We sell science toys for homes and schools, and want to add a small wooden spirograph drawing machine that draws ring patterns by itself.
Buyers should see how the motion is made, so its workings stay in plain view.

1. Volume is 20,000 a year, made and hand-assembled under contract and sold ready to use.
2. It draws a ring of strokes that fills up turn by turn, not one that retraces the same few lines.
3. It offers at least two patterns with different open centres, each at least 90 mm across the outside. The user changes between them by hand, without tools.
4. It makes at least one stroke a second.
5. It takes round pens 8 to 10 mm thick, up to 140 mm long and about 10 g. The pen follows paper that isn't quite flat, and lifts by hand for a new sheet.
6. It runs at 3 V from replaceable household cells, 8 hours to a set, taking about 0.5 W.
7. With the pen fitted and everything turning, it stays within 300 x 180 mm and 240 mm high.
8. It weighs no more than 260 g with cells and pen.
9. Whatever carries the paper bears 5 N pressed down at its edge without damage, as when a sheet is fitted.
10. A child may hold the pen still while the machine runs. Nothing may break.
11. Cells, and any part that perishes with age, can be changed at home without tools.
12. It is for indoor use from age eight, and will be tested to EN 71-1 and EN 62115.

# The design

Two motions make the pattern: the pen goes to and fro, and the paper turns slowly under it. The pen needs at least 60 strokes a minute, and the paper must make a turn in a number of strokes that isn't whole. The forces of drawing are tiny. What sizes the parts is hands: 5 N on the paper's edge, and a child who holds the pen.

**Swinging the pen**

A pen on a straight slide needs guides and a carriage, and shows less. A rocker driven through a connecting rod needs another link and another running pin. I choose a crank and slotted lever: the arm pivots on an upright pin at its tail, and a crank pin slides in a slot along it. The price is play in the slot.

The pivot stands 60 mm from the crank, and the crank throw is 19 mm, so the arm swings asin(19/60) = 18.5 degrees each way. The table's centre is 160 mm from the pivot and the pen 126.5 mm, so the pen moves between 33.5 and 56.6 mm from the centre: a ring of 67 to 113 mm diameter. A second pivot hole, 15 mm further back, gives 37 to 103 mm. Two collars pull off by hand, and the arm lifts across from one hole to the other.

The arm is two pine rails 8.35 wide and 8 high, with a 3.3 mm slot for a 3 mm pin. Nylon bushes with 3.1 mm bores line the tail holes. With the crank pin at its nearest, 41 mm from the pivot, slot and bush together leave the pen about 1.3 mm of side play. I accept that in a toy; a tighter slot in pine may bind when the wood swells.

Gravity presses the pen down, with an estimated 0.17 N. The tail lies on the pivot pin's flange and the head on the pen. To set the height, the user lifts the arm level against the collars, 1 mm up, stands the pen on the paper and tightens the clamp.

**Turning the paper**

A gear pair over the 100 mm from crank to table, at about 6.3:1, needs a gear some 172 mm across, larger than the table itself. A round rubber belt does it with two small pulleys, and slips if a child holds the table. Measured at the centre of the 1.5 mm belt, the pulleys are 5.5 and 34.5 mm, so the ratio is 6.27, and each table turn starts about a quarter of a stroke out of step with the last. The belt's path is 265 mm and its free length 235 mm, so its own 13% stretch tensions it.

The disc is 150 mm across, which leaves the paper clips about 10 mm clear of the largest ring. It sits on a hollow drum pulley and a 3 mm axle. Two nylon bushes in a block under the deck hold the axle, with their outer faces 26 mm apart. The 0.1 mm of play tilts the rim by 0.1/26 x 75 = 0.3 mm. Pressed with 5 N at 74 mm, the axle sees 370 N·mm; over a section modulus of 2.65 mm³ that is 140 MPa, well within hardened steel.

**Motor and cells**

Pen drag is about 0.05 N. With the crank pin nearest the pivot it asks 0.05 x 141.5/41 x 0.019 = 0.003 N·m at the crank. I allow 0.007 N·m with the table and belt. A bought gear motor with 48:1 gearing turns at 90 rpm on 3 V and gives 0.02 N·m running, 0.05 stalled. Its own plain bearings carry the crank shaft.

It hangs under the deck. On top, it would share the 21.5 mm between deck and disc with the belt. A nub on the gearbox would tip it, so a 2 mm pad with a hole for the nub lies between.

Even running light, at 0.15 A, eight hours take 1.2 Ah. That empties a pair of AAA cells, so I use two AA in a bought holder with a knife switch. The leads go down through a 6 mm hole, and a cable tie round the motor takes any pull off the solder joints.

With the holder's contacts bare, a short across the cells would be the likeliest failure. Any such short must touch one of the two contacts at the holder's front, since bridging the two at its back only closes the switch. So a lid snaps over the cells and the front end, and pulls off by hand. A resettable fuse in the red lead, glued to the deck, guards the wiring beyond it. It carries 0.9 A and trips at 1.8 A: the stalled motor's 0.7 A passes, and a short should draw 3 A or more from fresh cells.

For the held pen I take the most torque that this motor is sold for, 0.078 N·m. In mid-swing that is 0.078/0.019 = 4.1 N at the crank pin, 60 mm above the gearbox output. The shaft is 1.92 mm thick there, so the stress is 4.1 x 60/0.695 = 354 MPa, and more in the roots of its knurl. Soft wire would be about at its yield, so the crank shaft, pivot pin and axle are quenched and tempered.

**Wood, wire and mouldings**

Deck and disc are 4 mm plywood, routed, with the disc's hole and rim cut in one set-up so that it runs true. The four legs and the bearing, tail and cross blocks are all 40 mm lengths of one 20 x 10 pine strip, sawn against one stop. Two feet, 50 mm lengths of the same strip, are glued to the outsides of the table-end legs, flush with the floor and with the legs' inner edges. Except there and at the small head block behind the cross block, the glued wood joints carry 3 mm dowels, which also locate them.

A deck under the whole table would be about 245 x 150 mm. It adds 18,750 mm² x 4 mm, or about 35 g of light plywood, to an estimated 215 to 235 g, which could use up the whole 260 g limit. So the deck is 180 x 100 mm, the disc overhangs it by 65 mm, and the two feet, of 5 g each, reach out under the disc instead.

At 20,000 a year the rods are headed from wire, with their flanges and shoulders formed in the blow. Every pressed part stops on one of these, on its neighbour or on the floor of its hole, so no one measures heights at assembly. The wheels, pulleys, collars, bushes and cell lid are moulded. One ABS wheel serves twice: as the crank, and screwed under the deck as the pivot pin's socket. The pen clamp is a stamped saddle of spring-tempered C45 steel.

Assembly goes from the deck outward: legs, bearing block, feet and bushes; socket wheel and pivot pin; pad and motor; crank shaft with its small pulley; holder, leads and fuse. The table goes in with the belt laid round its bush, and is held by a collar from below. Then come the belt, crank wheel, cells and their lid, paper, arm, collars and pen. To change the belt, the user takes off the arm, turns the crank wheel away from the table, pulls the lower collar and lifts the table out.

**Against the brief**

- Volume and visible workings: met. The processes suit 20,000 a year, and crank, arm and belt run in the open above the deck; the motor shows from the side.
- Filled ring: met, at 6.27 strokes a turn. If tolerances in belt and pulleys bring that to 6.25, there are still 25 different strokes before any repeats.
- Two patterns: met, 113 and 103 mm across, changed by hand.
- Stroke rate: met on fresh cells, 1.5 a second at 3 V. It falls with the voltage, and at 2 V it is missed: 1.5 x 2/3 = 1.0 running light, and pen and table take some of that. The motor asked for below must cure this.
- Pens: met. 8 to 10 mm fit, and the pen slides up 30 mm by hand. A different thickness needs a screwdriver.
- Uneven paper: to be tested. The pen can follow a fall of about 2 mm, but a rise of only some 0.2 mm before the tail lifts off its flange. If lines then turn heavy or skip, the tail needs a shorter bush, which lets the arm nod further.
- Power and life: power missed by the sum, life to be tested. The motor takes 0.45 W running light. It draws 0.7 A stalled, so with pen and table I expect 0.15 + 0.55 x 0.007/0.05 = 0.23 A, or 0.7 W, which would miss the 0.5 W. Eight hours then need 1.8 Ah, close to what an AA cell gives. It needs a more efficient motor, one that draws at most 0.5/3 = 0.17 A under this load, still makes one stroke a second at 2 V, and stalls at no more than the 0.078 N·m taken for the held pen and the 0.9 A that the fuse carries.
- Size: met, about 271 x 162 mm with arm and clips moving, and 206 mm high; a 140 mm pen makes it 210.
- Mass: to be tested. I estimate 225 to 245 g in light plywood, but plywood varies, and a dense batch could use up the margin, so the order must cap its density.
- 5 N on the edge: met, for strength and standing free. On its legs alone the machine would lift the far ones at about 3 N, and a child may forget to hold the deck. The feet reach to 35 mm inside the rim at the end and 15 mm at the sides. At the end 5 x 35 = 175 N·mm then works against the machine's own 2.2 N x 115 mm = 253 N·mm, and at the sides 5 x 15 = 75 against 2.2 x 55 = 121.
- Held pen: missed by the sum. In mid-swing the crank shaft holds, at 354 MPa, though it flexes nearly 2 mm, but near the ends of the swing the leverage rises steeply. With the crank's own lever halved to 9.5 mm the stress is 708 MPa, past the 640 MPa at which class 8.8 steel yields. The drive needs a slipping clutch, or a stronger shaft worked out at the worst angle with its knurl, and then a test. That must also measure the stalled motor's heat, since the fuse passes its 0.7 x 3 = 2.1 W.
- Changing cells and belt: met, without tools.
- Toy standards: to be tested. Against a short, the lid covers the cells and their front contacts, and the fuse guards the leads and the motor's tags. Those tags and the switch's own two contacts stay bare. For EN 71-1, the gaps round crank, arm and belt must be checked for trapped fingers.

The model that follows still has the old motor and crank drive, which must be put right before release.

design.py (build123d, millimetres) builds the pieces and their assembly, and ends with product, the parts list, where each made piece names the folder of its shop programs. Its other words: bodies: what moves as one, the first standing still; joins: how the copies of a body hold; joints: a tree, each at 0 in the pose drawn; holds_by: the pair that keeps a setting, or hand, or load; flexible: thin and springy; stops: copies that meet at the end of a range; loops: pins that close a linkage; couples: gears, screws, belts and cables; cables: drawn only; order: each copy with the way it comes from, and how far; show: about six seconds of the product at work; comes_out: pulls right out; along: threaded on before the wire is fixed; in_place: wound, tied or threaded where it sits; yearly: how many are made in a year; spec: the ratings, loads, sizes and flows of such a product; drives: what moves each axis; tools: tool points with their payload; unit: two parts of one bought reducer or screw; tolerances: datums, sizes and fits that matter, by piece. Part 1 of 2:

FILE: design.py
"""Wooden spirograph drawing machine: a crank and slotted lever swing a pen over a belt-driven turntable."""

from math import acos, asin, atan2, cos, degrees, hypot, pi, radians, sin, sqrt, tan

from build123d import *


# Deck. X runs from its left edge, and the three upright axes stand on its centre line.
DECK_L, DECK_W, DECK_T = 180, 100, 4
DECK_CORNER_R = 1
PIVOT_X, CRANK_X, TABLE_X = 10, 70, 170
LEAD_HOLE_AT, LEAD_HOLE_D = (71, -29), 6
OUTPUT_HOLE_D = 6.5
PIVOT_CLEAR_D = 2.3
SCREW_CLEAR_D = 2.7
MOTOR_CLEAR_D = 3
BUSH_CLEAR_D = 6  # the axle's upper bush passes the deck and is seated in the bearing block
NUB_RELIEF_D, NUB_RELIEF_DEPTH = 6, 1  # over the gearbox's nub
EDGE_BREAK = 0.3

# Legs, feet, tail block, cross block and bearing block are lengths of one planed strip.
STRIP_W, STRIP_T, BLOCK_L = 20, 10, 40
FOOT_L = 50  # the feet reach out under the disc, so that the machine stands under 5 N on its rim
STRIP_EDGE_R = 0.5
DOWEL_D, DOWEL_L = 3, 10  # the glued joints are dowelled
DOWEL_PITCH = 11.5
DOWEL_IN_DECK, DOWEL_IN_RAIL = 2.5, 4.5
DOWEL_HOLE_DEPTH, TAIL_DOWEL_DEPTH = 8, 6
BEARING_DOWEL_PITCH = 24
DRILL_POINT = 118

# Arm: two rails on a tail block. It swings on the pivot pin, and the crank pin slides in the slot between the rails. X runs from the pivot hole in use.
ARM_L, RAIL_H, SLOT_W = 150, 8, 3.3
PIVOT_FROM_TAIL = 28
PIVOT_HOLE_PITCH = 15  # a second bushed hole, for the pattern with the small centre
HEAD_L, HEAD_T = 20, 5
ARM_OVER_WHEEL = 2  # the arm lies on the pivot pin's flange and on the pen; with no pen it hangs on its bush, still clear of the wheel

# Pen and its clamp
PEN_D, PEN_L = 9, 136
PEN_TIP_L, PEN_CONE_L, PEN_NOSE_L, PEN_GRIP_L, PEN_PLUG_L = 3, 13, 18, 38, 6
PEN_BORE_D, PEN_REFILL_D, PEN_POINT_D, PEN_PLUG_IN = 7, 4, 2.2, 4  # inside the barrel
CLAMP_T, CLAMP_W, CLAMP_SPAN = 0.5, 10, 24
CLAMP_INSIDE, CLAMP_R = 10.2, 3.5  # the saddle passes over a 10 mm pen, and its rounded 90 degree vee centres any from 8 to 10
CLAMP_EAR_R, CLAMP_END_R = 0.75, 4
CLAMP_GAP = 1.5  # the ears stand off the block, by 0.3 on an 8 mm pen and 2.7 on a 10 mm one, so that the screws always draw up
CLAMP_BITE = 0.1
CLAMP_PITCH, CLAMP_HOLE_D, CLAMP_HEIGHT = 16.5, 2.4, 12
PEN_LIFT = 30  # so far up the whole saddle still grips the barrel; beyond, the pen comes out

# Rods: cold-headed wire, the three long ones quenched and tempered, all nickel-plated.
# Whatever is pressed on to one stops on a flange, a shoulder or the floor of its hole.
# Only the ends that stay fast are knurled: straight, pitch 0.3, crests 0.1 over the blank and roots 0.1 under. Each is drawn as its blank
ROD_D, ROD_CHAMFER, ROD_FILLET, ROD_SUNK = 2, 0.3, 0.2, 0.5
JOURNAL_D = 3  # wherever a rod runs: in the bushes, and in the arm's slot
NECK_D, STEP_L = 2.7, 0.5  # the pivot pin between the rails, which it doesn't touch
FLANGE_T, PIVOT_FLANGE_D, SHAFT_FLANGE_D, AXLE_FLANGE_D = 0.8, 5, 3.6, 6  # under the arm, the crank wheel and the table pulley
SHAFT_END_D = 1.92  # the crank shaft in the small pulley and in the gearbox output, whose thin hub it stretches by only 1%
CRANK_SHAFT_L = 63.5
TIP_L, CRANK_TIP_L = 4, 5  # plain ends, for the collars
KNURL_FIT = 0.03  # by so much an ABS bore is smaller than the knurl's blank; the crests cut their own grooves
KNURL_RUN_OUT = 0.5  # plain wire next to a shoulder
LEAD_IN = 0.3

# Wheel: one moulding serves as crank and as pivot socket
WHEEL_D, WHEEL_RIM_H, WHEEL_H = 36, 4, 4.5
WHEEL_FACE_D, WHEEL_ROOT_D = 26, 33
WHEEL_GROOVE_W, GROOVE_R = 2.4, 0.8
WHEEL_HOLE_R = (5, 9.5)
SOCKET_DEPTH = 5  # the middle hole is blind, and the pivot pin stands on its floor
WHEEL_POCKET_D, WHEEL_POCKET_DEPTH, WHEEL_BAR_W = 30, 2.6, 5.2  # cored underside
WHEEL_BAR_OUT = 1.5  # the bar stands below the rim, so that each hole is three diameters long
DRAFT, ROOT_FILLET, STEP_FILLET = 1, 0.6, 0.3

# Table pulley: the wheel's rim on a hollow drum, whose top carries the disc
DRUM_D, DRUM_TOP_T, DRUM_BOSS_D, DRUM_GRIP_L = 33.4, 2, 7, 12

# Small pulley, collar and bush
PULLEY_D, PULLEY_ROOT_D, PULLEY_RIM_H, PULLEY_GROOVE_W = 6, 4, 4, 1.8
PULLEY_HUB_D, PULLEY_H = 4, 5
COLLAR_D, COLLAR_H, COLLAR_PLAY = 5, 3.5, 1
COLLAR_BORE_D, COLLAR_LAND, COLLAR_MOUTH_D = 1.92, 1, 2.4  # it grips a plain end by this short land, and goes on and off with about 12 N
BUSH_D, BUSH_L, BUSH_BORE_D, BUSH_SEAT_D = 4.9, 10, 3.1, 5  # nylon bushes, glued in: two for the axle, two in the arm's tail
BUSH_FLANGE_D, BUSH_FLANGE_T = 8, 1
BUSH_RIBS, BUSH_RIB_W = 4, 0.6  # straight ribs set the drafted shank square in its seat
BELT_D = 1.5  # about 6.3 crank turns to one of the table: no whole number, so the strokes fill a ring

# Turntable, paper and clips
TABLE_D, TABLE_T, TABLE_Z = 150, 4, 65.5
TABLE_HOLE_D, TABLE_SINK_D = 2.9, 3.6
PAPER_T = 0.2
CLIP_WIRE_D, CLIP_BEND_R, CLIP_ANGLES = 1, 2.6, (-1, 184)
CLIP_BITE = 0.15

# TT gear motor, 48:1, about its output and its mid plane; under the deck
CASE_NOSE, CASE_L, CASE_W, CASE_T, CASE_WALL, CASE_R = 11.2, 37, 22.4, 18.8, 1.2, 4
NECK_L, NECK_T = 11, 17.2
MOUNT_X, MOUNT_PITCH, MOUNT_D = 20.6, 17.5, 3
CASE_SCREW_X, CASE_SCREW_PITCH, CASE_SCREW_SINK = 22.6, 9.6, 1.4
CASE_SCREW = (1.8, 14, 3.4, 1.3)
NOSE_TAB, NOSE_TAB_T, NOSE_HOLE_D = 5, 2.6, 2.8
OUTPUT_D, OUTPUT_FLATS, OUTPUT_L, OUTPUT_WAIST_D = 5.4, 3.6, 36.8, 4
OUTPUT_BORE_D, OUTPUT_BORE_DEPTH = 1.9, 10
NUB_D, NUB_H = 4, 2
CAN_D, CAN_FLATS, CAN_L, CAP_L = 20, 15, 20, 5  # motor size 130
FRONT_BOSS_D, REAR_BOSS_D, REAR_BOSS_L = 6, 10, 2
ROTOR_L, ROTOR_OUT, PINION_L, GEAR_PIN_L = 37.5, 9.5, 5, 17.8
TAG_X, TAG_Y, TAG_L = 48.3, 5.5, 3.5
STRAP_W, STRAP_T, LUG_L = 7, 0.8, 2
MODULE, BACKLASH, GEAR_PLAY = 0.5, 0.12, 0.1
PINION_TEETH, CROWN_TEETH, SECOND_TEETH, THIRD_TEETH, OUTPUT_TEETH = 8, (24, 9), (36, 15), (30, 15), 30
GEAR_LEVELS = (-8.1, -4.8, -2.9, -1.2, 1, 2.7, 3.9, 8.1)  # faces of the gears, from the lower wall to the upper

# Motor pad: the gearbox's flat seat under the deck
PAD_W, PAD_T, PAD_CORNER_R, PAD_HOLE_PLAY = 28, 2, 2, 0.3

# Holder for two AA cells (IEC LR6), with its knife switch
HOLDER_AT = (37.5, 2.5)
HOLDER_W, HOLDER_L, HOLDER_H, HOLDER_END_T, HOLDER_WALL = 32.5, 57.5, 15, 1.5, 1.2
CELL_D, CELL_L, CELL_PITCH, BAY_D = 14.3, 50.3, 15, 14.6
CELL_PIP_D, CELL_PIP_H = 5.1, 1.2
LIP_FROM, LIP_TO, LIP_HALF_GAP = 8.5, 23, 13.9
NOTCH_Z, NOTCH_R = 5.5, 1.5
EYELET_D, EYELET_HEAD_D, EYELET_HEAD_H, CONTACT_T = 2.4, 4.4, 0.9, 0.4
LEAD_D, LEAD_PITCH, LEAD_HEIGHT, LEAD_BEND_R, LEAD_Z = 1.4, 5, 3.7, 5, 45.8
LEVER_L, LEVER_W, LEVER_OFFSET = 33, 6, 2.2
LEVER_OFF, LEVER_ON = 123, 166
SPRING_WIRE_D, SPRING_TURNS, SPRING_FOOT_R, SPRING_TIP_R, SEAT_R = 0.5, 3, 2.4, 3.8, 3
TAPE_W, TAPE_L, TAPE_T = 24, 40, 0.5  # double-sided tape
TIE_X, TIE_W, TIE_T, TIE_HEAD = 29.5, 2.5, 1, 4.5  # cable tie that takes a pull on the leads off the motor's tags

# Lid over the cells and the holder's front contacts; it stands on the deck and stops short of the knife
LID_WALL, LID_H, LID_BACK, LID_PLAY, LID_FRONT_GAP = 1, 17.5, 23.5, 0.3, 0.6
LID_LEADS_H, LID_WEB_Z = 5.5, 10.2
LID_BITE, LID_BEAD_H = 0.3, 0.8  # two beads snap under the holder's rounded bottom edges

# Resettable fuse in the red lead, on the deck
FUSE_AT = (50.5, -37.4)
FUSE_L, FUSE_W, FUSE_H, FUSE_LEAD_Y = 12, 8, 4, 2.8

# Screws and nuts: thread, length, head diameter, head height; thread, across flats, height
MOTOR_SCREW, CLAMP_SCREW, SOCKET_SCREW = (2.5, 30, 5, 2.1), (2, 18, 4, 1.6), (2.5, 10, 4.6, 1.05)
LOCK_NUT, CLAMP_NUT = (2.5, 5, 2), (2, 4, 1.6)
LOCK_RING_D, LOCK_RING_TOP_D, LOCK_RING_H = 4.7, 4, 0.75  # nylon insert of the nuts under the motor

CRANK_ANGLE = -28

# Sizes that follow
DECK_Z = BLOCK_L
DECK_TOP = DECK_Z + DECK_T
LEG_PLACES = [(x, side * (DECK_W - STRIP_T) / 2) for x in (STRIP_W / 2, DECK_L - STRIP_W / 2) for side in (-1, 1)]
FOOT_PLACES = [(DECK_L - STRIP_W, side * (DECK_W + STRIP_T) / 2) for side in (-1, 1)]
DECK_DOWELS = [(x + side * DOWEL_PITCH / 2, y) for x, y in LEG_PLACES for side in (-1, 1)]
DECK_DOWELS += [(TABLE_X, side * BEARING_DOWEL_PITCH / 2) for side in (-1, 1)]
WHEEL_HOLES = [(side * x, 0) for x in WHEEL_HOLE_R for side in (-1, 1)]
WHEEL_BORE_D, WHEEL_BORE_L = ROD_D - KNURL_FIT, WHEEL_H + WHEEL_BAR_OUT
SOCKET_SCREWS = [(PIVOT_X, side * WHEEL_HOLE_R[1]) for side in (-1, 1)]
MOUNT_HOLES = [(MOUNT_X, side * MOUNT_PITCH / 2) for side in (-1, 1)]
MOTOR_SCREWS = [(CRANK_X + x, y) for x, y in MOUNT_HOLES]
MOTOR_Z = DECK_Z - PAD_T - CASE_T / 2
OUTPUT_TOP = MOTOR_Z + OUTPUT_L / 2
BELT_Z = OUTPUT_TOP + PULLEY_RIM_H / 2
SHAFT_Z = OUTPUT_TOP - OUTPUT_BORE_DEPTH
WHEEL_TOP = SHAFT_Z + CRANK_SHAFT_L + ROD_SUNK
RAIL_Z = WHEEL_TOP + ARM_OVER_WHEEL
TAIL_Z = RAIL_Z - STRIP_T
ARM_TOP = RAIL_Z + RAIL_H
ARM_END = ARM_L - PIVOT_FROM_TAIL
RAIL_W = (STRIP_W - SLOT_W) / 2
RAIL_Y = [side * (SLOT_W + RAIL_W) / 2 for side in (-1, 1)]
RAIL_DOWEL_X = STRIP_T / 2  # from either end of a rail, so that it has no wrong way round
TAIL_DOWELS = [(RAIL_DOWEL_X - PIVOT_FROM_TAIL, y) for y in RAIL_Y]
PIVOT_HOLES = [(0, 0), (-PIVOT_HOLE_PITCH, 0)]
PIVOT_PIN_Z = DECK_Z - SOCKET_DEPTH
KEEPER_Z = ARM_TOP + COLLAR_PLAY
PAPER_TOP = TABLE_Z + TABLE_T + PAPER_T
DRUM_Z = BELT_Z - WHEEL_RIM_H / 2
THRUST_Z = DECK_TOP + BUSH_FLANGE_T
AXLE_SHOULDER_Z = DECK_Z - STRIP_W - BUSH_FLANGE_T - COLLAR_PLAY
AXLE_Z = AXLE_SHOULDER_Z - TIP_L
THROW = 2 * WHEEL_HOLE_R[1]  # shaft and crank pin take opposite outer holes of the wheel
CRANK_PIN_AT = (CRANK_X + THROW * cos(radians(CRANK_ANGLE)), THROW * sin(radians(CRANK_ANGLE)))
ARM_ANGLE = degrees(atan2(CRANK_PIN_AT[1], CRANK_PIN_AT[0] - PIVOT_X))
ARM_SWING = degrees(asin(THROW / (CRANK_X - PIVOT_X)))
PEN_REACH = ARM_END + PEN_D / 2
CLAMP_APEX = sqrt(2) * (PEN_D / 2 - CLAMP_BITE)
GEAR_PIN_X = MODULE * (OUTPUT_TEETH + THIRD_TEETH[1]) / 2
NUB_AT = (CRANK_X + GEAR_PIN_X, 0)
CAN_X = CASE_L - CASE_NOSE
CELL_Z = HOLDER_WALL + BAY_D / 2
HOLDER_INSIDE = HOLDER_L / 2 - HOLDER_END_T
CONTACT_H = CONTACT_T + EYELET_HEAD_H
SPRING_L = 2 * HOLDER_INSIDE - CELL_L - CONTACT_H - CONTACT_T

ON_FLOOR = (Align.CENTER, Align.CENTER, Align.MIN)
HANGING = (Align.CENTER, Align.CENTER, Align.MAX)


def polar(radius, angle):
    return radius * cos(radians(angle)), radius * sin(radians(angle))


def turned(*outline):
    """The solid that an outline of (radius, z) points sweeps about Z."""
    with BuildPart() as body:
        with BuildSketch(Plane.XZ):
            Polygon(*outline, align=None)
        revolve(axis=Axis.Z)
    return body.part


def bore(d, z0, z1):
    """A bore with a lead-in at both mouths."""
    r = d / 2
    return turned((0, z0), (r + LEAD_IN, z0), (r, z0 + LEAD_IN), (r, z1 - LEAD_IN), (r + LEAD_IN, z1), (0, z1))


def blind_bore(d, depth):
    """A flat-bottomed bore that runs down from z = 0, with a lead-in."""
    r = d / 2
    return turned((0, 0), (0, -depth), (r, -depth), (r, -LEAD_IN), (r + LEAD_IN, 0))


def dowel_hole(depth=DOWEL_HOLE_DEPTH):
    """A drilled hole that runs down from z = 0 and ends in the drill's point."""
    r = DOWEL_D / 2
    return turned((0, 0), (0, -depth - r / tan(radians(DRILL_POINT / 2))), (r, -depth), (r, 0))


# ---------------------------------------------------------------- wood and paper


def make_deck():
    with BuildPart() as deck:
        with BuildSketch():
            RectangleRounded(DECK_L, DECK_W, DECK_CORNER_R, align=(Align.MIN, Align.CENTER))
        extrude(amount=DECK_T)
        chamfer(deck.faces().sort_by(Axis.Z)[-1].edges(), EDGE_BREAK)
        with Locations((0, 0, DECK_T)):
            for places, d in deck_holes():
                with Locations(*places):
                    Hole(d / 2)
            with Locations(*SOCKET_SCREWS):
                CounterSinkHole(SCREW_CLEAR_D / 2, SOCKET_SCREW[2] / 2, counter_sink_angle=90)
        with Locations(*DECK_DOWELS):
            Cylinder(DOWEL_D / 2, DOWEL_IN_DECK, align=ON_FLOOR, mode=Mode.SUBTRACT)
        with Locations(NUB_AT):
            Cylinder(NUB_RELIEF_D / 2, NUB_RELIEF_DEPTH, align=ON_FLOOR, mode=Mode.SUBTRACT)
    return deck.part


def deck_holes():
    """The deck's plain through holes: places and diameter."""
    return [([(PIVOT_X, 0)], PIVOT_CLEAR_D), (MOTOR_SCREWS, MOTOR_CLEAR_D), ([(TABLE_X, 0)], BUSH_CLEAR_D),
            ([(CRANK_X, 0)], OUTPUT_HOLE_D), ([LEAD_HOLE_AT], LEAD_HOLE_D)]


def make_leg():
    with BuildPart() as leg:
        with BuildSketch():
            RectangleRounded(STRIP_W, STRIP_T, STRIP_EDGE_R)
        extrude(amount=BLOCK_L)
        with Locations(*[(side * DOWEL_PITCH / 2, 0, BLOCK_L) for side in (-1, 1)]):
            add(dowel_hole(), mode=Mode.SUBTRACT)
    return leg.part


def make_foot():
    """X runs from the inner edge of its leg."""
    with BuildPart() as foot:
        with BuildSketch(Plane.YZ):
            RectangleRounded(STRIP_T, STRIP_W, STRIP_EDGE_R, align=(Align.CENTER, Align.MIN))
        extrude(amount=FOOT_L)
    return foot.part


def make_bearing_block():  # carries both of the axle's bushes in one hole
    with BuildPart() as block:
        with BuildSketch(Plane.XZ):
            RectangleRounded(STRIP_T, STRIP_W, STRIP_EDGE_R, align=(Align.CENTER, Align.MIN))
        extrude(amount=BLOCK_L / 2, both=True)
        Hole(BUSH_SEAT_D / 2)
        with Locations(*[(0, side * BEARING_DOWEL_PITCH / 2, STRIP_W) for side in (-1, 1)]):
            add(dowel_hole(), mode=Mode.SUBTRACT)
    return block.part


def make_turntable():
    with BuildPart() as disc:
        Cylinder(TABLE_D / 2, TABLE_T, align=ON_FLOOR)
        chamfer(disc.edges().sort_by(Axis.Z)[-1], EDGE_BREAK)
        with Locations((0, 0, TABLE_T)):
            CounterSinkHole(TABLE_HOLE_D / 2, TABLE_SINK_D / 2, counter_sink_angle=90)
    return disc.part


def make_paper_disc():
    with BuildPart() as paper:
        Cylinder(TABLE_D / 2, PAPER_T, align=ON_FLOOR)
    return paper.part


def make_arm_rail():
    """X runs from its tail end. A dowel below into the tail block and one above into the cross block set the slot's width."""
    with BuildPart() as rail:
        with BuildSketch(Plane.YZ):
            RectangleRounded(RAIL_W, RAIL_H, STRIP_EDGE_R, align=(Align.CENTER, Align.MIN))
        extrude(amount=ARM_L)
        with Locations(Pos(RAIL_DOWEL_X, 0) * Rot(X=180), Pos(ARM_L - RAIL_DOWEL_X, 0, RAIL_H)):
            add(dowel_hole(DOWEL_IN_RAIL), mode=Mode.SUBTRACT)
    return rail.part


def make_tail_block():
    with BuildPart() as block:
        with BuildSketch(Plane.YZ.offset(-PIVOT_FROM_TAIL)):
            RectangleRounded(STRIP_W, STRIP_T, STRIP_EDGE_R, align=(Align.CENTER, Align.MIN))
        extrude(amount=BLOCK_L)
        with Locations((0, 0, STRIP_T)):
            with Locations(*PIVOT_HOLES):
                Hole(BUSH_SEAT_D / 2)
            with Locations(*TAIL_DOWELS):
                add(dowel_hole(TAIL_DOWEL_DEPTH), mode=Mode.SUBTRACT)
    return block.part


def make_head_block():
    with BuildPart() as block:
        with BuildSketch(Plane.YZ):
            RectangleRounded(STRIP_W, HEAD_T, STRIP_EDGE_R, align=(Align.CENTER, Align.MIN))
        extrude(amount=HEAD_L)
    return block.part


def make_cross_block():
    with BuildPart() as block:
        with BuildSketch(Plane.XZ):
            RectangleRounded(STRIP_T, STRIP_W, STRIP_EDGE_R, align=(Align.CENTER, Align.MIN))
        extrude(amount=BLOCK_L / 2, both=True)
        with BuildSketch(Plane.YZ):
            with Locations(*[(side * CLAMP_PITCH / 2, CLAMP_HEIGHT) for side in (-1, 1)]):
                Circle(CLAMP_HOLE_D / 2)
        extrude(amount=STRIP_T, both=True, mode=Mode.SUBTRACT)
        with Locations(*[Pos(0, y) * Rot(X=180) for y in RAIL_Y]):
            add(dowel_hole(), mode=Mode.SUBTRACT)
    return block.part


# ---------------------------------------------------------------- plastics


def pad_holes():
    """The motor pad's holes, about the gearbox output: place and diameter."""
    return [((0, 0), OUTPUT_HOLE_D), ((GEAR_PIN_X, 0), NUB_D + PAD_HOLE_PLAY), *[(at, MOUNT_D + PAD_HOLE_PLAY) for at in MOUNT_HOLES]]


def make_motor_pad():
    with BuildPart() as pad:
        with BuildSketch():
            with Locations((CASE_L / 2 - CASE_NOSE, 0)):
                RectangleRounded(CASE_L, PAD_W, PAD_CORNER_R)
            for at, d in pad_holes():
                with Locations(at):
                    Circle(d / 2, mode=Mode.SUBTRACT)
        extrude(amount=PAD_T)
    return pad.part


def sheave(d, root_d, rim_h, groove_w, hub_d, height):
    """A pulley blank: a rim with a round-bottomed belt groove, and a raised hub or face."""
    r, mid, centre = d / 2, rim_h / 2, root_d / 2 + GROOVE_R
    top_r = hub_d / 2 - (height - rim_h) * tan(radians(DRAFT))
    with BuildPart() as blank:
        with BuildSketch(Plane.XZ) as section:
            with BuildLine():
                Polyline((centre, mid + GROOVE_R), (r, mid + groove_w / 2), (r, rim_h), (hub_d / 2, rim_h), (top_r, height), (0, height),
                         (0, 0), (r, 0), (r, mid - groove_w / 2), (centre, mid - GROOVE_R))
                ThreePointArc((centre, mid - GROOVE_R), (root_d / 2, mid), (centre, mid + GROOVE_R))
            make_face()
            for corner in ((hub_d / 2, rim_h), (r, rim_h), (r, 0)):
                fillet(section.vertices().sort_by_distance(corner)[0], STEP_FILLET)
        revolve(axis=Axis.Z)
    return blank.part


def make_wheel():
    with BuildPart() as wheel:
        add(sheave(WHEEL_D, WHEEL_ROOT_D, WHEEL_RIM_H, WHEEL_GROOVE_W, WHEEL_FACE_D, WHEEL_H))
        # The underside is cored out round a bar that carries the five holes.
        with BuildSketch():
            Circle(WHEEL_POCKET_D / 2)
        extrude(amount=WHEEL_POCKET_DEPTH, taper=DRAFT, mode=Mode.SUBTRACT)
        with BuildSketch(Plane.XY.offset(WHEEL_POCKET_DEPTH)):
            SlotCenterToCenter(2 * WHEEL_HOLE_R[1], WHEEL_BAR_W)
        extrude(amount=-WHEEL_POCKET_DEPTH - WHEEL_BAR_OUT, taper=DRAFT)
        fillet(wheel.faces().filter_by(Plane.XY).sort_by_distance((0, WHEEL_BAR_W, WHEEL_POCKET_DEPTH))[0].edges(), ROOT_FILLET)
        with Locations(*WHEEL_HOLES):
            add(bore(WHEEL_BORE_D, -WHEEL_BAR_OUT, WHEEL_H), mode=Mode.SUBTRACT)
        with Locations((0, 0, WHEEL_H)):
            add(blind_bore(WHEEL_BORE_D, SOCKET_DEPTH), mode=Mode.SUBTRACT)
    return wheel.part


def make_table_pulley():
    top, foot = TABLE_Z - DRUM_Z, THRUST_Z + FLANGE_T - DRUM_Z
    ceiling = top - DRUM_TOP_T
    with BuildPart() as pulley:
        add(sheave(WHEEL_D, WHEEL_ROOT_D, WHEEL_RIM_H, WHEEL_GROOVE_W, DRUM_D, top))
        with BuildSketch():
            Circle(WHEEL_POCKET_D / 2)
        extrude(amount=ceiling, taper=DRAFT, mode=Mode.SUBTRACT)
        # The boss reaches down to the axle's flange.
        with BuildSketch(Plane.XY.offset(ceiling)):
            Circle(DRUM_BOSS_D / 2)
        extrude(amount=foot - ceiling, taper=DRAFT)
        fillet(pulley.faces().filter_by(Plane.XY).sort_by(Axis.Z)[-2].edges(), ROOT_FILLET)
        add(bore(JOURNAL_D - KNURL_FIT, foot, top), mode=Mode.SUBTRACT)
        # Above its grip the bore has draft; the axle's end is held by the disc.
        with BuildSketch(Plane.XY.offset(foot + DRUM_GRIP_L)):
            Circle((JOURNAL_D + KNURL_FIT) / 2)
        extrude(amount=top - foot - DRUM_GRIP_L, taper=-DRAFT, mode=Mode.SUBTRACT)
    return pulley.part


def make_small_pulley():
    with BuildPart() as pulley:
        add(sheave(PULLEY_D, PULLEY_ROOT_D, PULLEY_RIM_H, PULLEY_GROOVE_W, PULLEY_HUB_D, PULLEY_H))
        add(bore(OUTPUT_BORE_D, 0, PULLEY_H), mode=Mode.SUBTRACT)
    return pulley.part


def make_collar():
    r, mouth, cone = COLLAR_BORE_D / 2, COLLAR_MOUTH_D / 2, (COLLAR_H - COLLAR_LAND) / 2
    with BuildPart() as collar:
        with BuildSketch(Plane.XY.offset(COLLAR_H / 2)):
            Circle(COLLAR_D / 2)
        extrude(amount=COLLAR_H / 2, both=True, taper=DRAFT)
        rims = collar.edges().filter_by(GeomType.CIRCLE).sort_by(Axis.Z)
        fillet([rims[0], rims[-1]], EDGE_BREAK)
        add(turned((0, 0), (mouth, 0), (r, cone), (r, COLLAR_H - cone), (mouth, COLLAR_H), (0, COLLAR_H)), mode=Mode.SUBTRACT)
    return collar.part


def make_cell_lid():
    """About the holder's middle, from the deck. A web dips between the cells, so that no paper clip slides along them to the front contacts."""
    inside_w, front = HOLDER_W + 2 * LID_PLAY, HOLDER_L / 2 + LID_FRONT_GAP
    with BuildPart() as lid:
        with BuildSketch():
            with Locations((0, LID_BACK)):
                Rectangle(inside_w + 2 * LID_WALL, LID_BACK + front + LID_WALL, align=(Align.CENTER, Align.MAX))
        extrude(amount=LID_H, taper=DRAFT)
        fillet(lid.faces().sort_by(Axis.Z)[-1].edges(), EDGE_BREAK)
        with BuildSketch():
            with Locations((0, LID_BACK + LID_WALL)):
                Rectangle(inside_w, LID_BACK + LID_WALL + front, align=(Align.CENTER, Align.MAX))
        extrude(amount=LID_H - LID_WALL, taper=DRAFT, mode=Mode.SUBTRACT)
        # The leads leave under the front wall.
        with Locations((0, -front, 0)):
            Box(3 * LEAD_PITCH, 4 * LID_WALL, LID_LEADS_H, align=ON_FLOOR, mode=Mode.SUBTRACT)
        with BuildSketch(Plane.XZ):
            with Locations((0, LID_WEB_Z)):
                Rectangle(inside_w + LID_WALL, LID_H - LID_WALL / 2 - LID_WEB_Z, align=(Align.CENTER, Align.MIN))
            with Locations(*[(side * CELL_PITCH / 2, TAPE_T + CELL_Z) for side in (-1, 1)]):
                Circle(BAY_D / 2, mode=Mode.SUBTRACT)
        extrude(amount=LID_WALL / 2, both=True)
        with Locations(*[(side * ((HOLDER_W + LID_WALL) / 2 - LID_BITE), 0, 0) for side in (-1, 1)]):
            Box(LID_WALL, 2 * LIP_FROM, LID_BEAD_H, align=ON_FLOOR)
    return lid.part


def make_bush():  # its flange is the thrust bearing of the turntable and of the arm
    with BuildPart() as bush:
        with BuildSketch():
            Circle(BUSH_FLANGE_D / 2)
        extrude(amount=BUSH_FLANGE_T, taper=DRAFT)
        with BuildSketch():
            Circle(BUSH_D / 2)
        extrude(amount=-BUSH_L, taper=DRAFT / 2)
        with BuildSketch():
            with PolarLocations(0, BUSH_RIBS):
                Rectangle(BUSH_D, BUSH_RIB_W, align=(Align.MIN, Align.CENTER))
            Circle(BUSH_SEAT_D / 2, mode=Mode.INTERSECT)
        extrude(amount=1 - BUSH_L)
        add(bore(BUSH_BORE_D, -BUSH_L, BUSH_FLANGE_T), mode=Mode.SUBTRACT)
    return bush.part


# ---------------------------------------------------------------- steel


def rod(length, d=ROD_D):
    with BuildPart() as wire:
        Cylinder(d / 2, length, align=ON_FLOOR)
        chamfer(wire.edges().filter_by(GeomType.CIRCLE), ROD_CHAMFER)
    return wire.part


def headed(*steps):
    """A rod of (diameter, upper end) steps from z = 0. A slight step is a cone, a shoulder has a radius at its root, and both ends are chamfered."""
    side, roots = [(steps[0][0] / 2, 0)], []
    for (below, z), (above, _) in zip(steps, steps[1:]):
        slight = abs(above - below) < 2 * ROD_FILLET
        side += [(below / 2, z), (above / 2, z + slight * STEP_L)]
        roots += [] if slight else [(min(below, above) / 2, z)]
    side.append((steps[-1][0] / 2, steps[-1][1]))
    with BuildPart() as pin:
        with BuildSketch(Plane.XZ) as section:
            Polygon((0, 0), *side, (0, side[-1][1]), align=None)
            fillet([section.vertices().sort_by_distance(at)[0] for at in roots], ROD_FILLET)
            chamfer([section.vertices().sort_by_distance(at)[0] for at in (side[0], side[-1])], ROD_CHAMFER)
        revolve(axis=Axis.Z)
    return pin.part


def make_pivot_pin():
    """From below: the shank, the flange that carries the arm, its journal, the neck that stops the collar, and the collar's end."""
    seat, keeper = TAIL_Z - BUSH_FLANGE_T - PIVOT_PIN_Z, KEEPER_Z - PIVOT_PIN_Z
    return headed((ROD_D, seat - FLANGE_T), (PIVOT_FLANGE_D, seat), (JOURNAL_D, seat + BUSH_FLANGE_T + BUSH_L), (NECK_D, keeper), (ROD_D, keeper + TIP_L))


def make_crank_shaft():
    """From below: the end for gearbox and pulley, the shank, the flange that carries the crank wheel, and the wheel's seat."""
    seat = WHEEL_TOP - WHEEL_BORE_L - SHAFT_Z
    return headed((SHAFT_END_D, OUTPUT_BORE_DEPTH + PULLEY_H), (ROD_D, seat - FLANGE_T), (SHAFT_FLANGE_D, seat), (ROD_D, CRANK_SHAFT_L))


def make_crank_pin():
    """Its body runs in the arm's slot; one shoulder stands on the wheel, the other stops the collar."""
    keeper = WHEEL_BORE_L + KEEPER_Z - WHEEL_TOP
    return headed((ROD_D, WHEEL_BORE_L), (JOURNAL_D, keeper), (ROD_D, keeper + CRANK_TIP_L))


def make_axle():
    """From below: the collar's end, the journal, the thrust flange, and the seat of pulley and disc."""
    thrust = THRUST_Z - AXLE_Z
    return headed((ROD_D, TIP_L), (JOURNAL_D, thrust), (AXLE_FLANGE_D, thrust + FLANGE_T), (JOURNAL_D, TABLE_Z + TABLE_T - ROD_SUNK - AXLE_Z))


def make_pen_clamp():
    """A saddle round the pen, whose axis is Y; its ears lie along X."""
    inside, outside, ear = CLAMP_INSIDE / 2, CLAMP_INSIDE / 2 + CLAMP_T, CLAMP_GAP - PEN_D / 2
    peak = CLAMP_APEX + sqrt(2) * CLAMP_T
    outer = [(CLAMP_SPAN / 2, ear + CLAMP_T), (outside, ear + CLAMP_T), (outside, peak - outside), (0, peak)]
    inner = [(CLAMP_SPAN / 2, ear), (inside, ear), (inside, CLAMP_APEX - inside), (0, CLAMP_APEX)]
    with BuildPart() as clamp:
        with BuildSketch(Plane.XZ) as section:
            Polygon(*outer, *reversed(inner), align=None)
            mirror(about=Plane.YZ)
            for corners, radius in ((outer[1:2], CLAMP_EAR_R), (inner[1:2], CLAMP_EAR_R + CLAMP_T), (outer[2:], CLAMP_R + CLAMP_T), (inner[2:], CLAMP_R)):
                fillet([section.vertices().sort_by_distance(at)[0] for at in {(side * x, z) for x, z in corners for side in (-1, 1)}], radius)
        extrude(amount=CLAMP_W / 2, both=True)
        ends = clamp.edges().filter_by(Axis.Z).group_by(Axis.X)
        fillet(ends[0] + ends[-1], CLAMP_END_R)
        with Locations(*[(side * CLAMP_PITCH / 2, 0) for side in (-1, 1)]):
            Hole(CLAMP_HOLE_D / 2)
    return clamp.part


# ---------------------------------------------------------------- bought: fasteners, belt, clips, tape


def cross_recess(d):
    """The driver's cross for a thread d, down from z = 0."""
    with BuildPart() as recess:
        Cone(0.15 * d, 0.55 * d, 0.5 * d, align=HANGING)
        with BuildSketch():
            Rectangle(2 * d, 0.26 * d)
            Rectangle(0.26 * d, 2 * d)
        extrude(amount=-d, mode=Mode.INTERSECT)
    return recess.part


def pan_screw(d, length, head_d, head_h):
    with BuildPart() as screw:
        Cylinder(head_d / 2, head_h, align=ON_FLOOR)
        fillet(screw.edges().filter_by(GeomType.CIRCLE).sort_by(Axis.Z)[-1], 0.55 * head_h)
        Cylinder(d / 2, length, align=HANGING)
        chamfer(screw.edges().filter_by(GeomType.CIRCLE).sort_by(Axis.Z)[0], 0.12 * d)
        with Locations((0, 0, head_h)):
            add(cross_recess(d), mode=Mode.SUBTRACT)
    return screw.part


def nut(d, flats, height):
    with BuildPart() as hexagon:
        with BuildSketch():
            RegularPolygon(flats / 2, 6, major_radius=False)
            Circle(d / 2, mode=Mode.SUBTRACT)
        extrude(amount=height)
        add(turned((0, 0), (flats / 2, 0), (flats / 2 + height * 0.85, height / 2), (flats / 2, height), (0, height)), mode=Mode.INTERSECT)
    return hexagon.part


def make_motor_screw():
    return pan_screw(*MOTOR_SCREW)


def make_clamp_screw():
    return pan_screw(*CLAMP_SCREW)


def make_socket_screw():
    d, length, head_d, head_h = SOCKET_SCREW
    with BuildPart() as screw:
        add(turned((0, 0), (0, -length), (0.1 * d, -length), (d / 2, 0.6 * d - length), (d / 2, -head_h), (head_d / 2, 0)))
        add(cross_recess(d), mode=Mode.SUBTRACT)
    return screw.part


def make_lock_nut():
    d, _, height = LOCK_NUT
    with BuildPart() as lock_nut:
        add(nut(*LOCK_NUT))
        add(turned((d / 2, height), (LOCK_RING_D / 2, height), (LOCK_RING_TOP_D / 2, height + LOCK_RING_H), (d / 2, height + LOCK_RING_H)))
    return lock_nut.part


def make_clamp_nut():
    return nut(*CLAMP_NUT)


def make_dowel():
    return rod(DOWEL_L, DOWEL_D)


def make_holder_tape():
    with BuildPart() as tape:
        Box(TAPE_W, TAPE_L, TAPE_T, align=ON_FLOOR)
    return tape.part


def make_fuse():
    """A disc fuse in its shrink sleeve; the lead that it is soldered into is drawn as running through."""
    with BuildPart() as fuse:
        Box(FUSE_L, FUSE_W, FUSE_H, align=ON_FLOOR)
        fillet(fuse.edges().filter_by(Axis.X), 1)
        with Locations((0, FUSE_LEAD_Y, LEAD_Z - DECK_TOP)):
            Cylinder(LEAD_D / 2 + 0.2, 2 * FUSE_L, rotation=(0, 90, 0), mode=Mode.SUBTRACT)
    return fuse.part


def make_cable_tie():
    """Drawn tight round the gear motor's neck, its strap and the two leads on its front side; the head lies at the rear."""
    r = CASE_W / 2
    shoulder = r * cos(asin(NECK_T / CASE_W))
    with BuildSketch() as bundle:
        Circle(r)
        Rectangle(CASE_W, NECK_T, mode=Mode.INTERSECT)
        over_strap = [(shoulder, NECK_T / 2), (STRAP_W / 2, NECK_T / 2 + STRAP_T), (-STRAP_W / 2, NECK_T / 2 + STRAP_T), (-shoulder, NECK_T / 2)]
        Polygon(*over_strap, *[(-y, -z) for y, z in over_strap], align=None)
        Polygon((0, 0), polar(r, 148), (-r - LEAD_D, LEAD_D), (-r - LEAD_D, -LEAD_D), polar(r, 212), align=None)
    with BuildPart() as tie:
        with BuildSketch(Plane.YZ):
            offset(bundle.sketch, amount=TIE_T)
        extrude(amount=TIE_W / 2, both=True)
        with Locations((0, r + TIE_HEAD / 2, 0)):
            Box(TIE_HEAD, TIE_HEAD - TIE_T, TIE_HEAD)
        with BuildSketch(Plane.YZ):
            add(bundle.sketch)
        extrude(amount=TIE_HEAD, both=True, mode=Mode.SUBTRACT)
    return tie.part


def make_belt():
    """The band as stretched over both pulleys, about the crank's axis."""
    small, large, span = (PULLEY_ROOT_D + BELT_D) / 2, (WHEEL_ROOT_D + BELT_D) / 2, TABLE_X - CRANK_X
    leave = 90 + degrees(asin((large - small) / span))
    (x0, y0), (x1, y1) = polar(small, leave), polar(large, leave)
    with BuildPart() as belt:
        with BuildLine() as path:
            Line((x0, y0), (span + x1, y1))
            ThreePointArc((span + x1, y1), (span + large, 0), (span + x1, -y1))
            Line((span + x1, -y1), (x0, -y0))
            ThreePointArc((x0, -y0), (-small, 0), (x0, y0))
        with BuildSketch(Plane((x0, y0, 0), z_dir=(span + x1 - x0, y1 - y0, 0))):
            Circle(BELT_D / 2)
        sweep(path=path.wire())
    return belt.part


def make_paper_clip():
    """A clip sprung open over the rim: small loop on the paper, large loop under the disc. About the table's axis and the paper's face."""
    over, under = CLIP_WIRE_D / 2 - CLIP_BITE, CLIP_BITE - PAPER_T - TABLE_T - CLIP_WIRE_D / 2
    corners = [Vector(p) for p in ((-18.5, -67, over), (2.5, -67, over), (9, -67.5, over + 2), (8.5, -74.5, over + 2.6), (-30.5, -75.3, -2.8),
                                   (-31, -68.5, under - 0.3), (-22, -66.5, under), (18.5, -69, under), (18, -77, under), (-18, -75, under - 0.8))]
    with BuildPart() as clip:
        with BuildLine() as path:
            here = corners[0]
            for before, corner, after in zip(corners, corners[1:], corners[2:]):
                way_in, way_out = (corner - before).normalized(), (after - corner).normalized()
                back = CLIP_BEND_R * tan(radians(way_in.get_angle(way_out)) / 2)
                Line(here, corner - way_in * back)
                here = corner + way_out * back
                TangentArc(corner - way_in * back, here, tangent=way_in)
            Line(here, corners[-1])
        with BuildSketch(Plane(corners[0], z_dir=corners[1] - corners[0])):
            Circle(CLIP_WIRE_D / 2)
        sweep(path=path.wire())
    return clip.part


# ---------------------------------------------------------------- bought: gel pen, about its point


def make_pen_refill():
    point_r, tube_r, top = PEN_POINT_D / 2, PEN_REFILL_D / 2, PEN_L - PEN_PLUG_L - PEN_PLUG_IN
    return turned((0, 0), (0.25, 0), (point_r, PEN_TIP_L - 1), (point_r, PEN_CONE_L / 2), (tube_r, PEN_CONE_L - 3), (tube_r, top), (0, top))


def make_pen_nose():
    with BuildPart() as nose:
        with BuildSketch(Plane.XZ):
            with BuildLine():
                ThreePointArc((1.6, PEN_TIP_L), (2.9, PEN_TIP_L + 4.5), (3.7, PEN_CONE_L))
                Polyline((3.7, PEN_CONE_L), (4.2, PEN_CONE_L), (4.3, PEN_NOSE_L), (0, PEN_NOSE_L), (0, PEN_TIP_L), (1.6, PEN_TIP_L))
            make_face()
        revolve(axis=Axis.Z)
        add(make_pen_refill(), mode=Mode.SUBTRACT)
    return nose.part


def make_pen_barrel():
    r, top = PEN_D / 2, PEN_L - PEN_PLUG_L
    return turned((PEN_BORE_D / 2, PEN_NOSE_L), (r - 0.2, PEN_NOSE_L), (r, PEN_NOSE_L + 0.5), (r, PEN_GRIP_L - 0.2), (r - 0.2, PEN_GRIP_L),
                  (r, PEN_GRIP_L + 0.2), (r, top), (PEN_BORE_D / 2, top))


def make_pen_plug():
    with BuildPart() as plug:
        with Locations((0, 0, PEN_L - PEN_PLUG_L)):
            Cylinder(PEN_D / 2 - 0.3, PEN_PLUG_L, align=ON_FLOOR)
            fillet(plug.edges().filter_by(GeomType.CIRCLE).sort_by(Axis.Z)[-1], 3.4)
            Cylinder(PEN_BORE_D / 2, PEN_PLUG_IN, align=HANGING)
    return plug.part


# ---------------------------------------------------------------- bought: TT gear motor


def spur(teeth, z0, z1, shift=0.0, phase=0.0):
    """A ring of 20 degree involute teeth from z0 to z1; the first tooth points along the angle phase."""
    pitch_r, pressure = MODULE * teeth / 2, radians(20)
    base, tip, root = pitch_r * cos(pressure), pitch_r + MODULE * (0.9 + shift), pitch_r - MODULE * (1.25 - shift)
    at_base = (MODULE * (pi / 2 + 2 * shift * tan(pressure)) - BACKLASH / 2) / (2 * pitch_r) + tan(pressure) - pressure

    def half(r):
        roll = acos(min(base / r, 1))
        return degrees(at_base - tan(roll) + roll)

    flank = [root, (max(base, root) + pitch_r + MODULE * shift) / 2, (tip + pitch_r + MODULE * shift) / 2 - 0.1, tip]  # three facets
    tooth = [(r, -half(r)) for r in flank] + [(r, half(r)) for r in reversed(flank)]
    with BuildPart() as ring:
        with BuildSketch(Plane.XY.offset(z0)):
            Polygon(*[polar(r, phase + k * 360 / teeth + a) for k in range(teeth) for r, a in tooth], align=None)
        extrude(amount=z1 - z0)
    return ring.part


def flatted(d, flats, x0, x1):
    """A round bar with two flats, along X."""
    with BuildPart() as bar:
        with BuildSketch(Plane.YZ.offset(x0)):
            Circle(d / 2)
            Rectangle(d, flats, mode=Mode.INTERSECT)
        extrude(amount=x1 - x0)
    return bar.part


def gearbox_half(side):
    """One half of the case: side 1 lies against the motor pad, side -1 takes the case screws."""
    screws = [(CASE_SCREW_X, s * CASE_SCREW_PITCH / 2) for s in (-1, 1)]
    middle = CASE_L / 2 - CASE_NOSE
    with BuildPart() as case:
        with BuildSketch() as outline:
            with Locations((middle, 0)):
                Rectangle(CASE_L, CASE_W)
            fillet(outline.vertices().group_by(Axis.X)[0], CASE_R)
        extrude(amount=CASE_T / 2, both=True)
        with BuildSketch():
            with Locations((middle, 0)):
                RectangleRounded(CASE_L - 2 * CASE_WALL, CASE_W - 2 * CASE_WALL, CASE_R - CASE_WALL)
            with Locations(*MOUNT_HOLES):
                Circle(MOUNT_D / 2 + 1, mode=Mode.SUBTRACT)
            with Locations(*[(CAN_X, s * CASE_W / 2) for s in (-1, 1)]):
                Rectangle(2 * (CAN_X - MOUNT_X), CASE_W - CASE_SCREW_PITCH + 3.6, mode=Mode.SUBTRACT)
        extrude(amount=CASE_T / 2 - CASE_WALL, both=True, mode=Mode.SUBTRACT)
        # Neck for the motor, lugs for its strap, the nose tab and the nub over the gear pin
        add(flatted(CASE_W, NECK_T, CAN_X, CAN_X + NECK_L))
        add(flatted(CAN_D, CAN_FLATS, CAN_X, CAN_X + NECK_L), mode=Mode.SUBTRACT)
        with Locations((CAN_X + NECK_L / 2, 0, side * (NECK_T + STRAP_T) / 2)):
            Box(LUG_L, STRAP_W / 2, STRAP_T)
        with Locations((-CASE_NOSE - NOSE_TAB / 2, 0)):
            Box(NOSE_TAB, NOSE_TAB, NOSE_TAB_T)
            Hole(NOSE_HOLE_D / 2)
        with Locations((GEAR_PIN_X, 0, CASE_T / 2)):
            Cylinder(NUB_D / 2, NUB_H, align=ON_FLOOR)
        with Locations((CAN_X, 0)):
            Cylinder(FRONT_BOSS_D / 2 + 0.1, 4, rotation=(0, 90, 0), mode=Mode.SUBTRACT)
        with Locations((GEAR_PIN_X, 0)):
            Cylinder(ROD_D / 2, GEAR_PIN_L, mode=Mode.SUBTRACT)
        Hole((OUTPUT_D + GEAR_PLAY) / 2)
        with Locations(*MOUNT_HOLES):
            Hole(MOUNT_D / 2)
        with Locations(*[(x, y, -CASE_T / 2) for x, y in screws]):
            Cylinder(CASE_SCREW[2] / 2 + 0.1, CASE_SCREW_SINK, align=ON_FLOOR, mode=Mode.SUBTRACT)
            Cylinder(CASE_SCREW[0] / 2, CASE_T - 2, align=ON_FLOOR, mode=Mode.SUBTRACT)
        split(bisect_by=Plane.XY, keep=Keep.TOP if side > 0 else Keep.BOTTOM)
    return case.part


def make_gearbox_top():
    return gearbox_half(1)


def make_gearbox_bottom():
    return gearbox_half(-1)


def make_gearbox_screw():
    return pan_screw(*CASE_SCREW)


def make_gear_pin():
    return rod(GEAR_PIN_L)


def make_motor_can():
    with BuildPart() as can:
        add(flatted(CAN_D, CAN_FLATS, CAN_X, CAN_X + CAN_L))
        with Locations(Pos(CAN_X, 0) * Rot(Y=90)):
            Cylinder(FRONT_BOSS_D / 2, CASE_WALL, align=HANGING)
            Hole((ROD_D + GEAR_PLAY) / 2)
    return can.part


def make_brush_cap():
    end = CAN_X + CAN_L + CAP_L
    with BuildPart() as cap:
        add(flatted(CAN_D, CAN_FLATS, CAN_X + CAN_L, end))
        fillet(cap.faces().sort_by(Axis.X)[-1].edges(), 1)
        with Locations(Pos(end, 0) * Rot(Y=90)):
            Cylinder(REAR_BOSS_D / 2, REAR_BOSS_L, align=ON_FLOOR)
            Hole((ROD_D + GEAR_PLAY) / 2)
    return cap.part


def make_motor_terminal():
    with BuildPart() as tag:
        with BuildSketch(Plane.XZ):
            Rectangle(2, TAG_L, align=(Align.CENTER, Align.MAX))
            with Locations((0, 1 - TAG_L)):
                Circle(0.5, mode=Mode.SUBTRACT)
        extrude(amount=CONTACT_T / 2, both=True)
    return tag.part


def make_motor_strap():
    start, end = CAN_X + 2, CAN_X + CAN_L + CAP_L + REAR_BOSS_L
    with BuildPart() as strap:
        with BuildSketch(Plane.XZ) as loop:
            with Locations((start, 0)):
                Rectangle(end + STRAP_T - start, NECK_T + 2 * STRAP_T, align=(Align.MIN, Align.CENTER))
                Rectangle(end - start, NECK_T, align=(Align.MIN, Align.CENTER), mode=Mode.SUBTRACT)
            fillet(loop.vertices().group_by(Axis.X)[-2], 3)
            fillet(loop.vertices().group_by(Axis.X)[-1], 3 + STRAP_T)
        extrude(amount=STRAP_W / 2, both=True)
        with Locations((CAN_X + NECK_L / 2, 0)):
            Box(LUG_L, STRAP_W / 2, 2 * CASE_T, mode=Mode.SUBTRACT)
        with Locations((end, 0)):
            Cylinder(1.5, 4, rotation=(0, 90, 0), mode=Mode.SUBTRACT)
    return strap.part


def make_motor_rotor():
    """The motor's shaft with its pinion, along Z from the pinion's end."""
    with BuildPart() as rotor:
        add(spur(PINION_TEETH, 0, PINION_L))
        Cylinder(ROD_D / 2, ROTOR_L, align=ON_FLOOR)
    return rotor.part


def make_crown_gear():
    face_r = MODULE * CROWN_TEETH[0] / 2
    with BuildPart() as gear:
        add(spur(CROWN_TEETH[1], GEAR_LEVELS[2] + GEAR_PLAY, GEAR_LEVELS[5], shift=0.4))
        add(turned((0, GEAR_LEVELS[5]), (face_r + 0.9, GEAR_LEVELS[5]), (face_r + 0.9, GEAR_LEVELS[6]), (2, GEAR_LEVELS[6]), (2, GEAR_LEVELS[7]), (0, GEAR_LEVELS[7])))
        for k in range(CROWN_TEETH[0]):
            way = polar(1, (k + 0.5) * 360 / CROWN_TEETH[0])
            with BuildSketch(Plane((0, 0, GEAR_LEVELS[5]), x_dir=(-way[1], way[0], 0), z_dir=(*way, 0)).offset(face_r - 0.2)):
                Polygon((-0.5, 0), (-0.08, -1), (0.08, -1), (0.5, 0), align=None)
        extrude(amount=1)
        Hole((ROD_D + GEAR_PLAY) / 2)
    return gear.part


def make_second_gear():
    with BuildPart() as gear:
        add(spur(SECOND_TEETH[0], GEAR_LEVELS[3], GEAR_LEVELS[4], shift=-0.4))
        add(spur(SECOND_TEETH[1], GEAR_LEVELS[1], GEAR_LEVELS[3], shift=0.2))
        Hole((OUTPUT_WAIST_D + GEAR_PLAY) / 2)
    return gear.part


def make_third_gear():
    with BuildPart() as gear:
        add(spur(THIRD_TEETH[0], GEAR_LEVELS[1] + GEAR_PLAY, GEAR_LEVELS[2], shift=-0.2, phase=180 / THIRD_TEETH[0]))
        add(spur(THIRD_TEETH[1], GEAR_LEVELS[0], GEAR_LEVELS[1] + GEAR_PLAY, shift=0.2))
        Hole((ROD_D + GEAR_PLAY) / 2)
    return gear.part


def make_gearbox_output():
    r, waist, end = OUTPUT_D / 2, OUTPUT_WAIST_D / 2, OUTPUT_L / 2
    low, high = GEAR_LEVELS[1] - GEAR_PLAY, GEAR_LEVELS[4] + GEAR_PLAY
    with BuildPart() as output:
        add(turned((0, -end), (r, -end), (r, low), (waist, low), (waist, high), (r + 0.8, high), (r + 0.8, GEAR_LEVELS[7]), (r, GEAR_LEVELS[7]), (r, end), (0, end)))
        add(spur(OUTPUT_TEETH, GEAR_LEVELS[0], low - GEAR_PLAY, shift=-0.2))
        with Locations(*[(s * (OUTPUT_FLATS / 2 + 1), 0, z) for s in (-1, 1) for z in (-end, end)]):
            Box(2, OUTPUT_D, 15, mode=Mode.SUBTRACT)
        with Locations((0, 0, end)):
            add(blind_bore(OUTPUT_BORE_D, OUTPUT_BORE_DEPTH), mode=Mode.SUBTRACT)
    return output.part


# ---------------------------------------------------------------- bought: cells, and their holder with its knife switch


def make_cell():
    with BuildPart() as cell:
        Cylinder(CELL_D / 2, CELL_L - CELL_PIP_H, align=ON_FLOOR)
        fillet(cell.edges().filter_by(GeomType.CIRCLE), 0.5)
        Cylinder(CELL_PIP_D / 2, CELL_L, align=ON_FLOOR)
    return cell.part

def make_cell_holder():
    cells = [(side * CELL_PITCH / 2, CELL_Z) for side in (-1, 1)]
    with BuildPart() as holder:
        with BuildSketch(Plane.XZ) as outline:
            Rectangle(HOLDER_W, HOLDER_H, align=(Align.CENTER, Align.MIN))
            fillet(outline.vertices().group_by(Axis.Y)[-1], 3.5)
            fillet(outline.vertices().group_by(Axis.Y)[0], 1.2)
        extrude(amount=HOLDER_L / 2, both=True)
        # Two troughs, with a rib between them that stops short of the end walls
        with BuildSketch(Plane.XZ):
            with Locations(*cells):
                Circle(BAY_D / 2)
            with Locations((0, CELL_Z)):
                Rectangle(HOLDER_W, HOLDER_H, align=(Align.CENTER, Align.MIN))
        extrude(amount=HOLDER_INSIDE, both=True, mode=Mode.SUBTRACT)
        with Locations(*[(0, side * (HOLDER_INSIDE - 1.5), HOLDER_WALL) for side in (-1, 1)]):
            Box(HOLDER_W - 2 * HOLDER_WALL, 3, HOLDER_H, align=ON_FLOOR, mode=Mode.SUBTRACT)
        with Locations(*[(0, side * (HOLDER_INSIDE - 6), CELL_Z) for side in (-1, 1)]):
            Box(CELL_PITCH - BAY_D, 6, 4.5, align=ON_FLOOR)
        # Four lips curl over the cells
        for y in (LIP_FROM, -LIP_TO):
            with BuildSketch(Plane.XZ.offset(y)):
                with Locations((0, CELL_Z)):
                    SlotOverall(HOLDER_W, HOLDER_W - CELL_PITCH)
                    SlotCenterToCenter(CELL_PITCH, BAY_D, mode=Mode.SUBTRACT)
                    Rectangle(HOLDER_W, HOLDER_H, align=(Align.CENTER, Align.MIN), mode=Mode.INTERSECT)
                    Rectangle(2 * LIP_HALF_GAP, 2 * HOLDER_H, mode=Mode.SUBTRACT)
        extrude(amount=LIP_TO - LIP_FROM)
        # Between the lips each side wall is cut down for a fingertip
        for x in (CELL_PITCH / 2, -CELL_PITCH / 2 - BAY_D):
            with BuildSketch(Plane.YZ.offset(x)):
                with Locations((0, NOTCH_Z)):
                    RectangleRounded(2 * LIP_FROM, HOLDER_H, NOTCH_R, align=(Align.CENTER, Align.MIN))
        extrude(amount=BAY_D, mode=Mode.SUBTRACT)
        with BuildSketch(Plane.XZ):
            with Locations(*cells):
                Circle(EYELET_D / 2)
        extrude(amount=HOLDER_L, both=True, mode=Mode.SUBTRACT)
        with BuildSketch(Plane.XZ.offset(HOLDER_INSIDE)):
            with Locations(*[(side * LEAD_PITCH / 2, LEAD_HEIGHT) for side in (-1, 1)]):
                Circle(LEAD_D / 2 + 0.2)
        extrude(amount=HOLDER_END_T, mode=Mode.SUBTRACT)
        # The stop of the open lever
        with BuildSketch(Plane.XZ.offset(-HOLDER_INSIDE)):
            with Locations(Pos(CELL_PITCH / 2, CELL_Z) * Rot(Z=LEVER_OFF)):
                with Locations((1, -LEVER_OFFSET - LEVER_W / 2)):
                    Rectangle(2, 1, align=(Align.CENTER, Align.MAX))
        extrude(amount=CONTACT_T + 0.2)
    return holder.part


def make_eyelet():
    """A contact rivet: its head lies over a contact strip, its star-set end outside the wall. Z points into the holder."""
    with BuildPart() as eyelet:
        add(turned((0, CONTACT_H), (0, 0), (0.8, 0), (0.8, -HOLDER_END_T), (EYELET_D / 2, -HOLDER_END_T), (EYELET_D / 2, CONTACT_T),
                   (EYELET_HEAD_D / 2, CONTACT_T), (EYELET_HEAD_D / 2, CONTACT_H)))
        with BuildSketch(Plane.XY.offset(-HOLDER_END_T)):
            Circle(EYELET_D / 2 + 0.2)
            with PolarLocations(1.7, 6):
                RectangleRounded(1.6, 1.1, 0.3)
            Circle(0.8, mode=Mode.SUBTRACT)
        extrude(amount=-0.3)
    return eyelet.part


def make_lead_terminal():
    """The solder tag under a front eyelet; X points to its lead."""
    with BuildPart() as tag:
        with BuildSketch():
            Circle(SEAT_R)
            Rectangle(hypot((CELL_PITCH - LEAD_PITCH) / 2, CELL_Z - LEAD_HEIGHT) + 1, 2, align=(Align.MIN, Align.CENTER))
            Circle(EYELET_D / 2, mode=Mode.SUBTRACT)
        extrude(amount=CONTACT_T)
    return tag.part


def make_switch_lever():
    """The knife, along X from its rivet, with a pressed rib and a dimple."""
    with BuildPart() as lever:
        with BuildSketch():
            with Locations((-3, -LEVER_OFFSET)):
                RectangleRounded(LEVER_L + 3, LEVER_W, 2.5, align=(Align.MIN, Align.CENTER))
            Circle(2.6)
            Circle(EYELET_D / 2 + 0.05, mode=Mode.SUBTRACT)
        extrude(amount=CONTACT_T)
        with BuildSketch(Plane.XY.offset(CONTACT_T)):
            with Locations((15.5, -LEVER_OFFSET - 0.5)):
                SlotOverall(15, 1.8)
            with Locations((25.5, -LEVER_OFFSET - 0.5)):
                Circle(0.9)
        extrude(amount=0.3, taper=45)
    return lever.part


def make_switch_contact():
    """The jaw under the rear spring. The closed knife lands on its shoulder and wipes behind its finger."""
    shoulder = CELL_PITCH * sin(radians(180 - LEVER_ON)) + LEVER_OFFSET - LEVER_W / 2
    with BuildPart() as jaw:
        with BuildSketch():
            with Locations((0, shoulder)):
                Rectangle(2 * SEAT_R, shoulder + SEAT_R, align=(Align.CENTER, Align.MAX))
            Circle(EYELET_D / 2, mode=Mode.SUBTRACT)
        extrude(amount=CONTACT_T)
        with Locations((0, shoulder - 0.4, CONTACT_T)):
            Box(4, 2, CONTACT_T / 2, align=(Align.CENTER, Align.MIN, Align.MIN))
    return jaw.part


def make_cell_spring():
    """A conical spring at a cell's minus end, 8 long when free; its first coil is crimped round the eyelet."""
    rise, steps = SPRING_L - SPRING_WIRE_D, 12 * SPRING_TURNS
    flare = [max(k - 12, 0) / (steps - 12) for k in range(steps + 1)]
    coil = [Vector(*polar(SPRING_FOOT_R + (SPRING_TIP_R - SPRING_FOOT_R) * f, 30 * k - 90), SPRING_WIRE_D / 2 + rise * k / steps) for k, f in enumerate(flare)]
    with BuildPart() as spring:
        with BuildLine():
            wire = Spline(*coil)
        with BuildSketch(Plane(wire @ 0, z_dir=wire % 0)):
            Circle(SPRING_WIRE_D / 2)
        sweep(is_frenet=True)
    return spring.part


# ---------------------------------------------------------------- places

FLIP = Rot(X=180)
AT_PIVOT = Pos(PIVOT_X, 0)
AT_CRANK = Pos(CRANK_X, 0) * Rot(Z=CRANK_ANGLE)
AT_TABLE = Pos(TABLE_X, 0)
AT_ARM = AT_PIVOT * Rot(Z=ARM_ANGLE)
AT_PEN = AT_ARM * Pos(PEN_REACH, 0, PAPER_TOP)
AT_CLAMP = AT_ARM * Pos(ARM_END, 0, ARM_TOP + CLAMP_HEIGHT) * Location(Plane.YZ)
AT_MOTOR = Pos(CRANK_X, 0, MOTOR_Z)
AT_GEAR_PIN = AT_MOTOR * Pos(GEAR_PIN_X, 0)
AT_HOLDER = Pos(*HOLDER_AT, DECK_TOP + TAPE_T)
FRONT_POLES = [AT_HOLDER * Pos(side * CELL_PITCH / 2, -HOLDER_INSIDE, CELL_Z) * Rot(X=-90) for side in (-1, 1)]
REAR_POLES = [AT_HOLDER * Pos(side * CELL_PITCH / 2, HOLDER_INSIDE, CELL_Z) * Rot(X=90) for side in (-1, 1)]
TAG_ANGLE = degrees(atan2(CELL_Z - LEAD_HEIGHT, (CELL_PITCH - LEAD_PITCH) / 2))
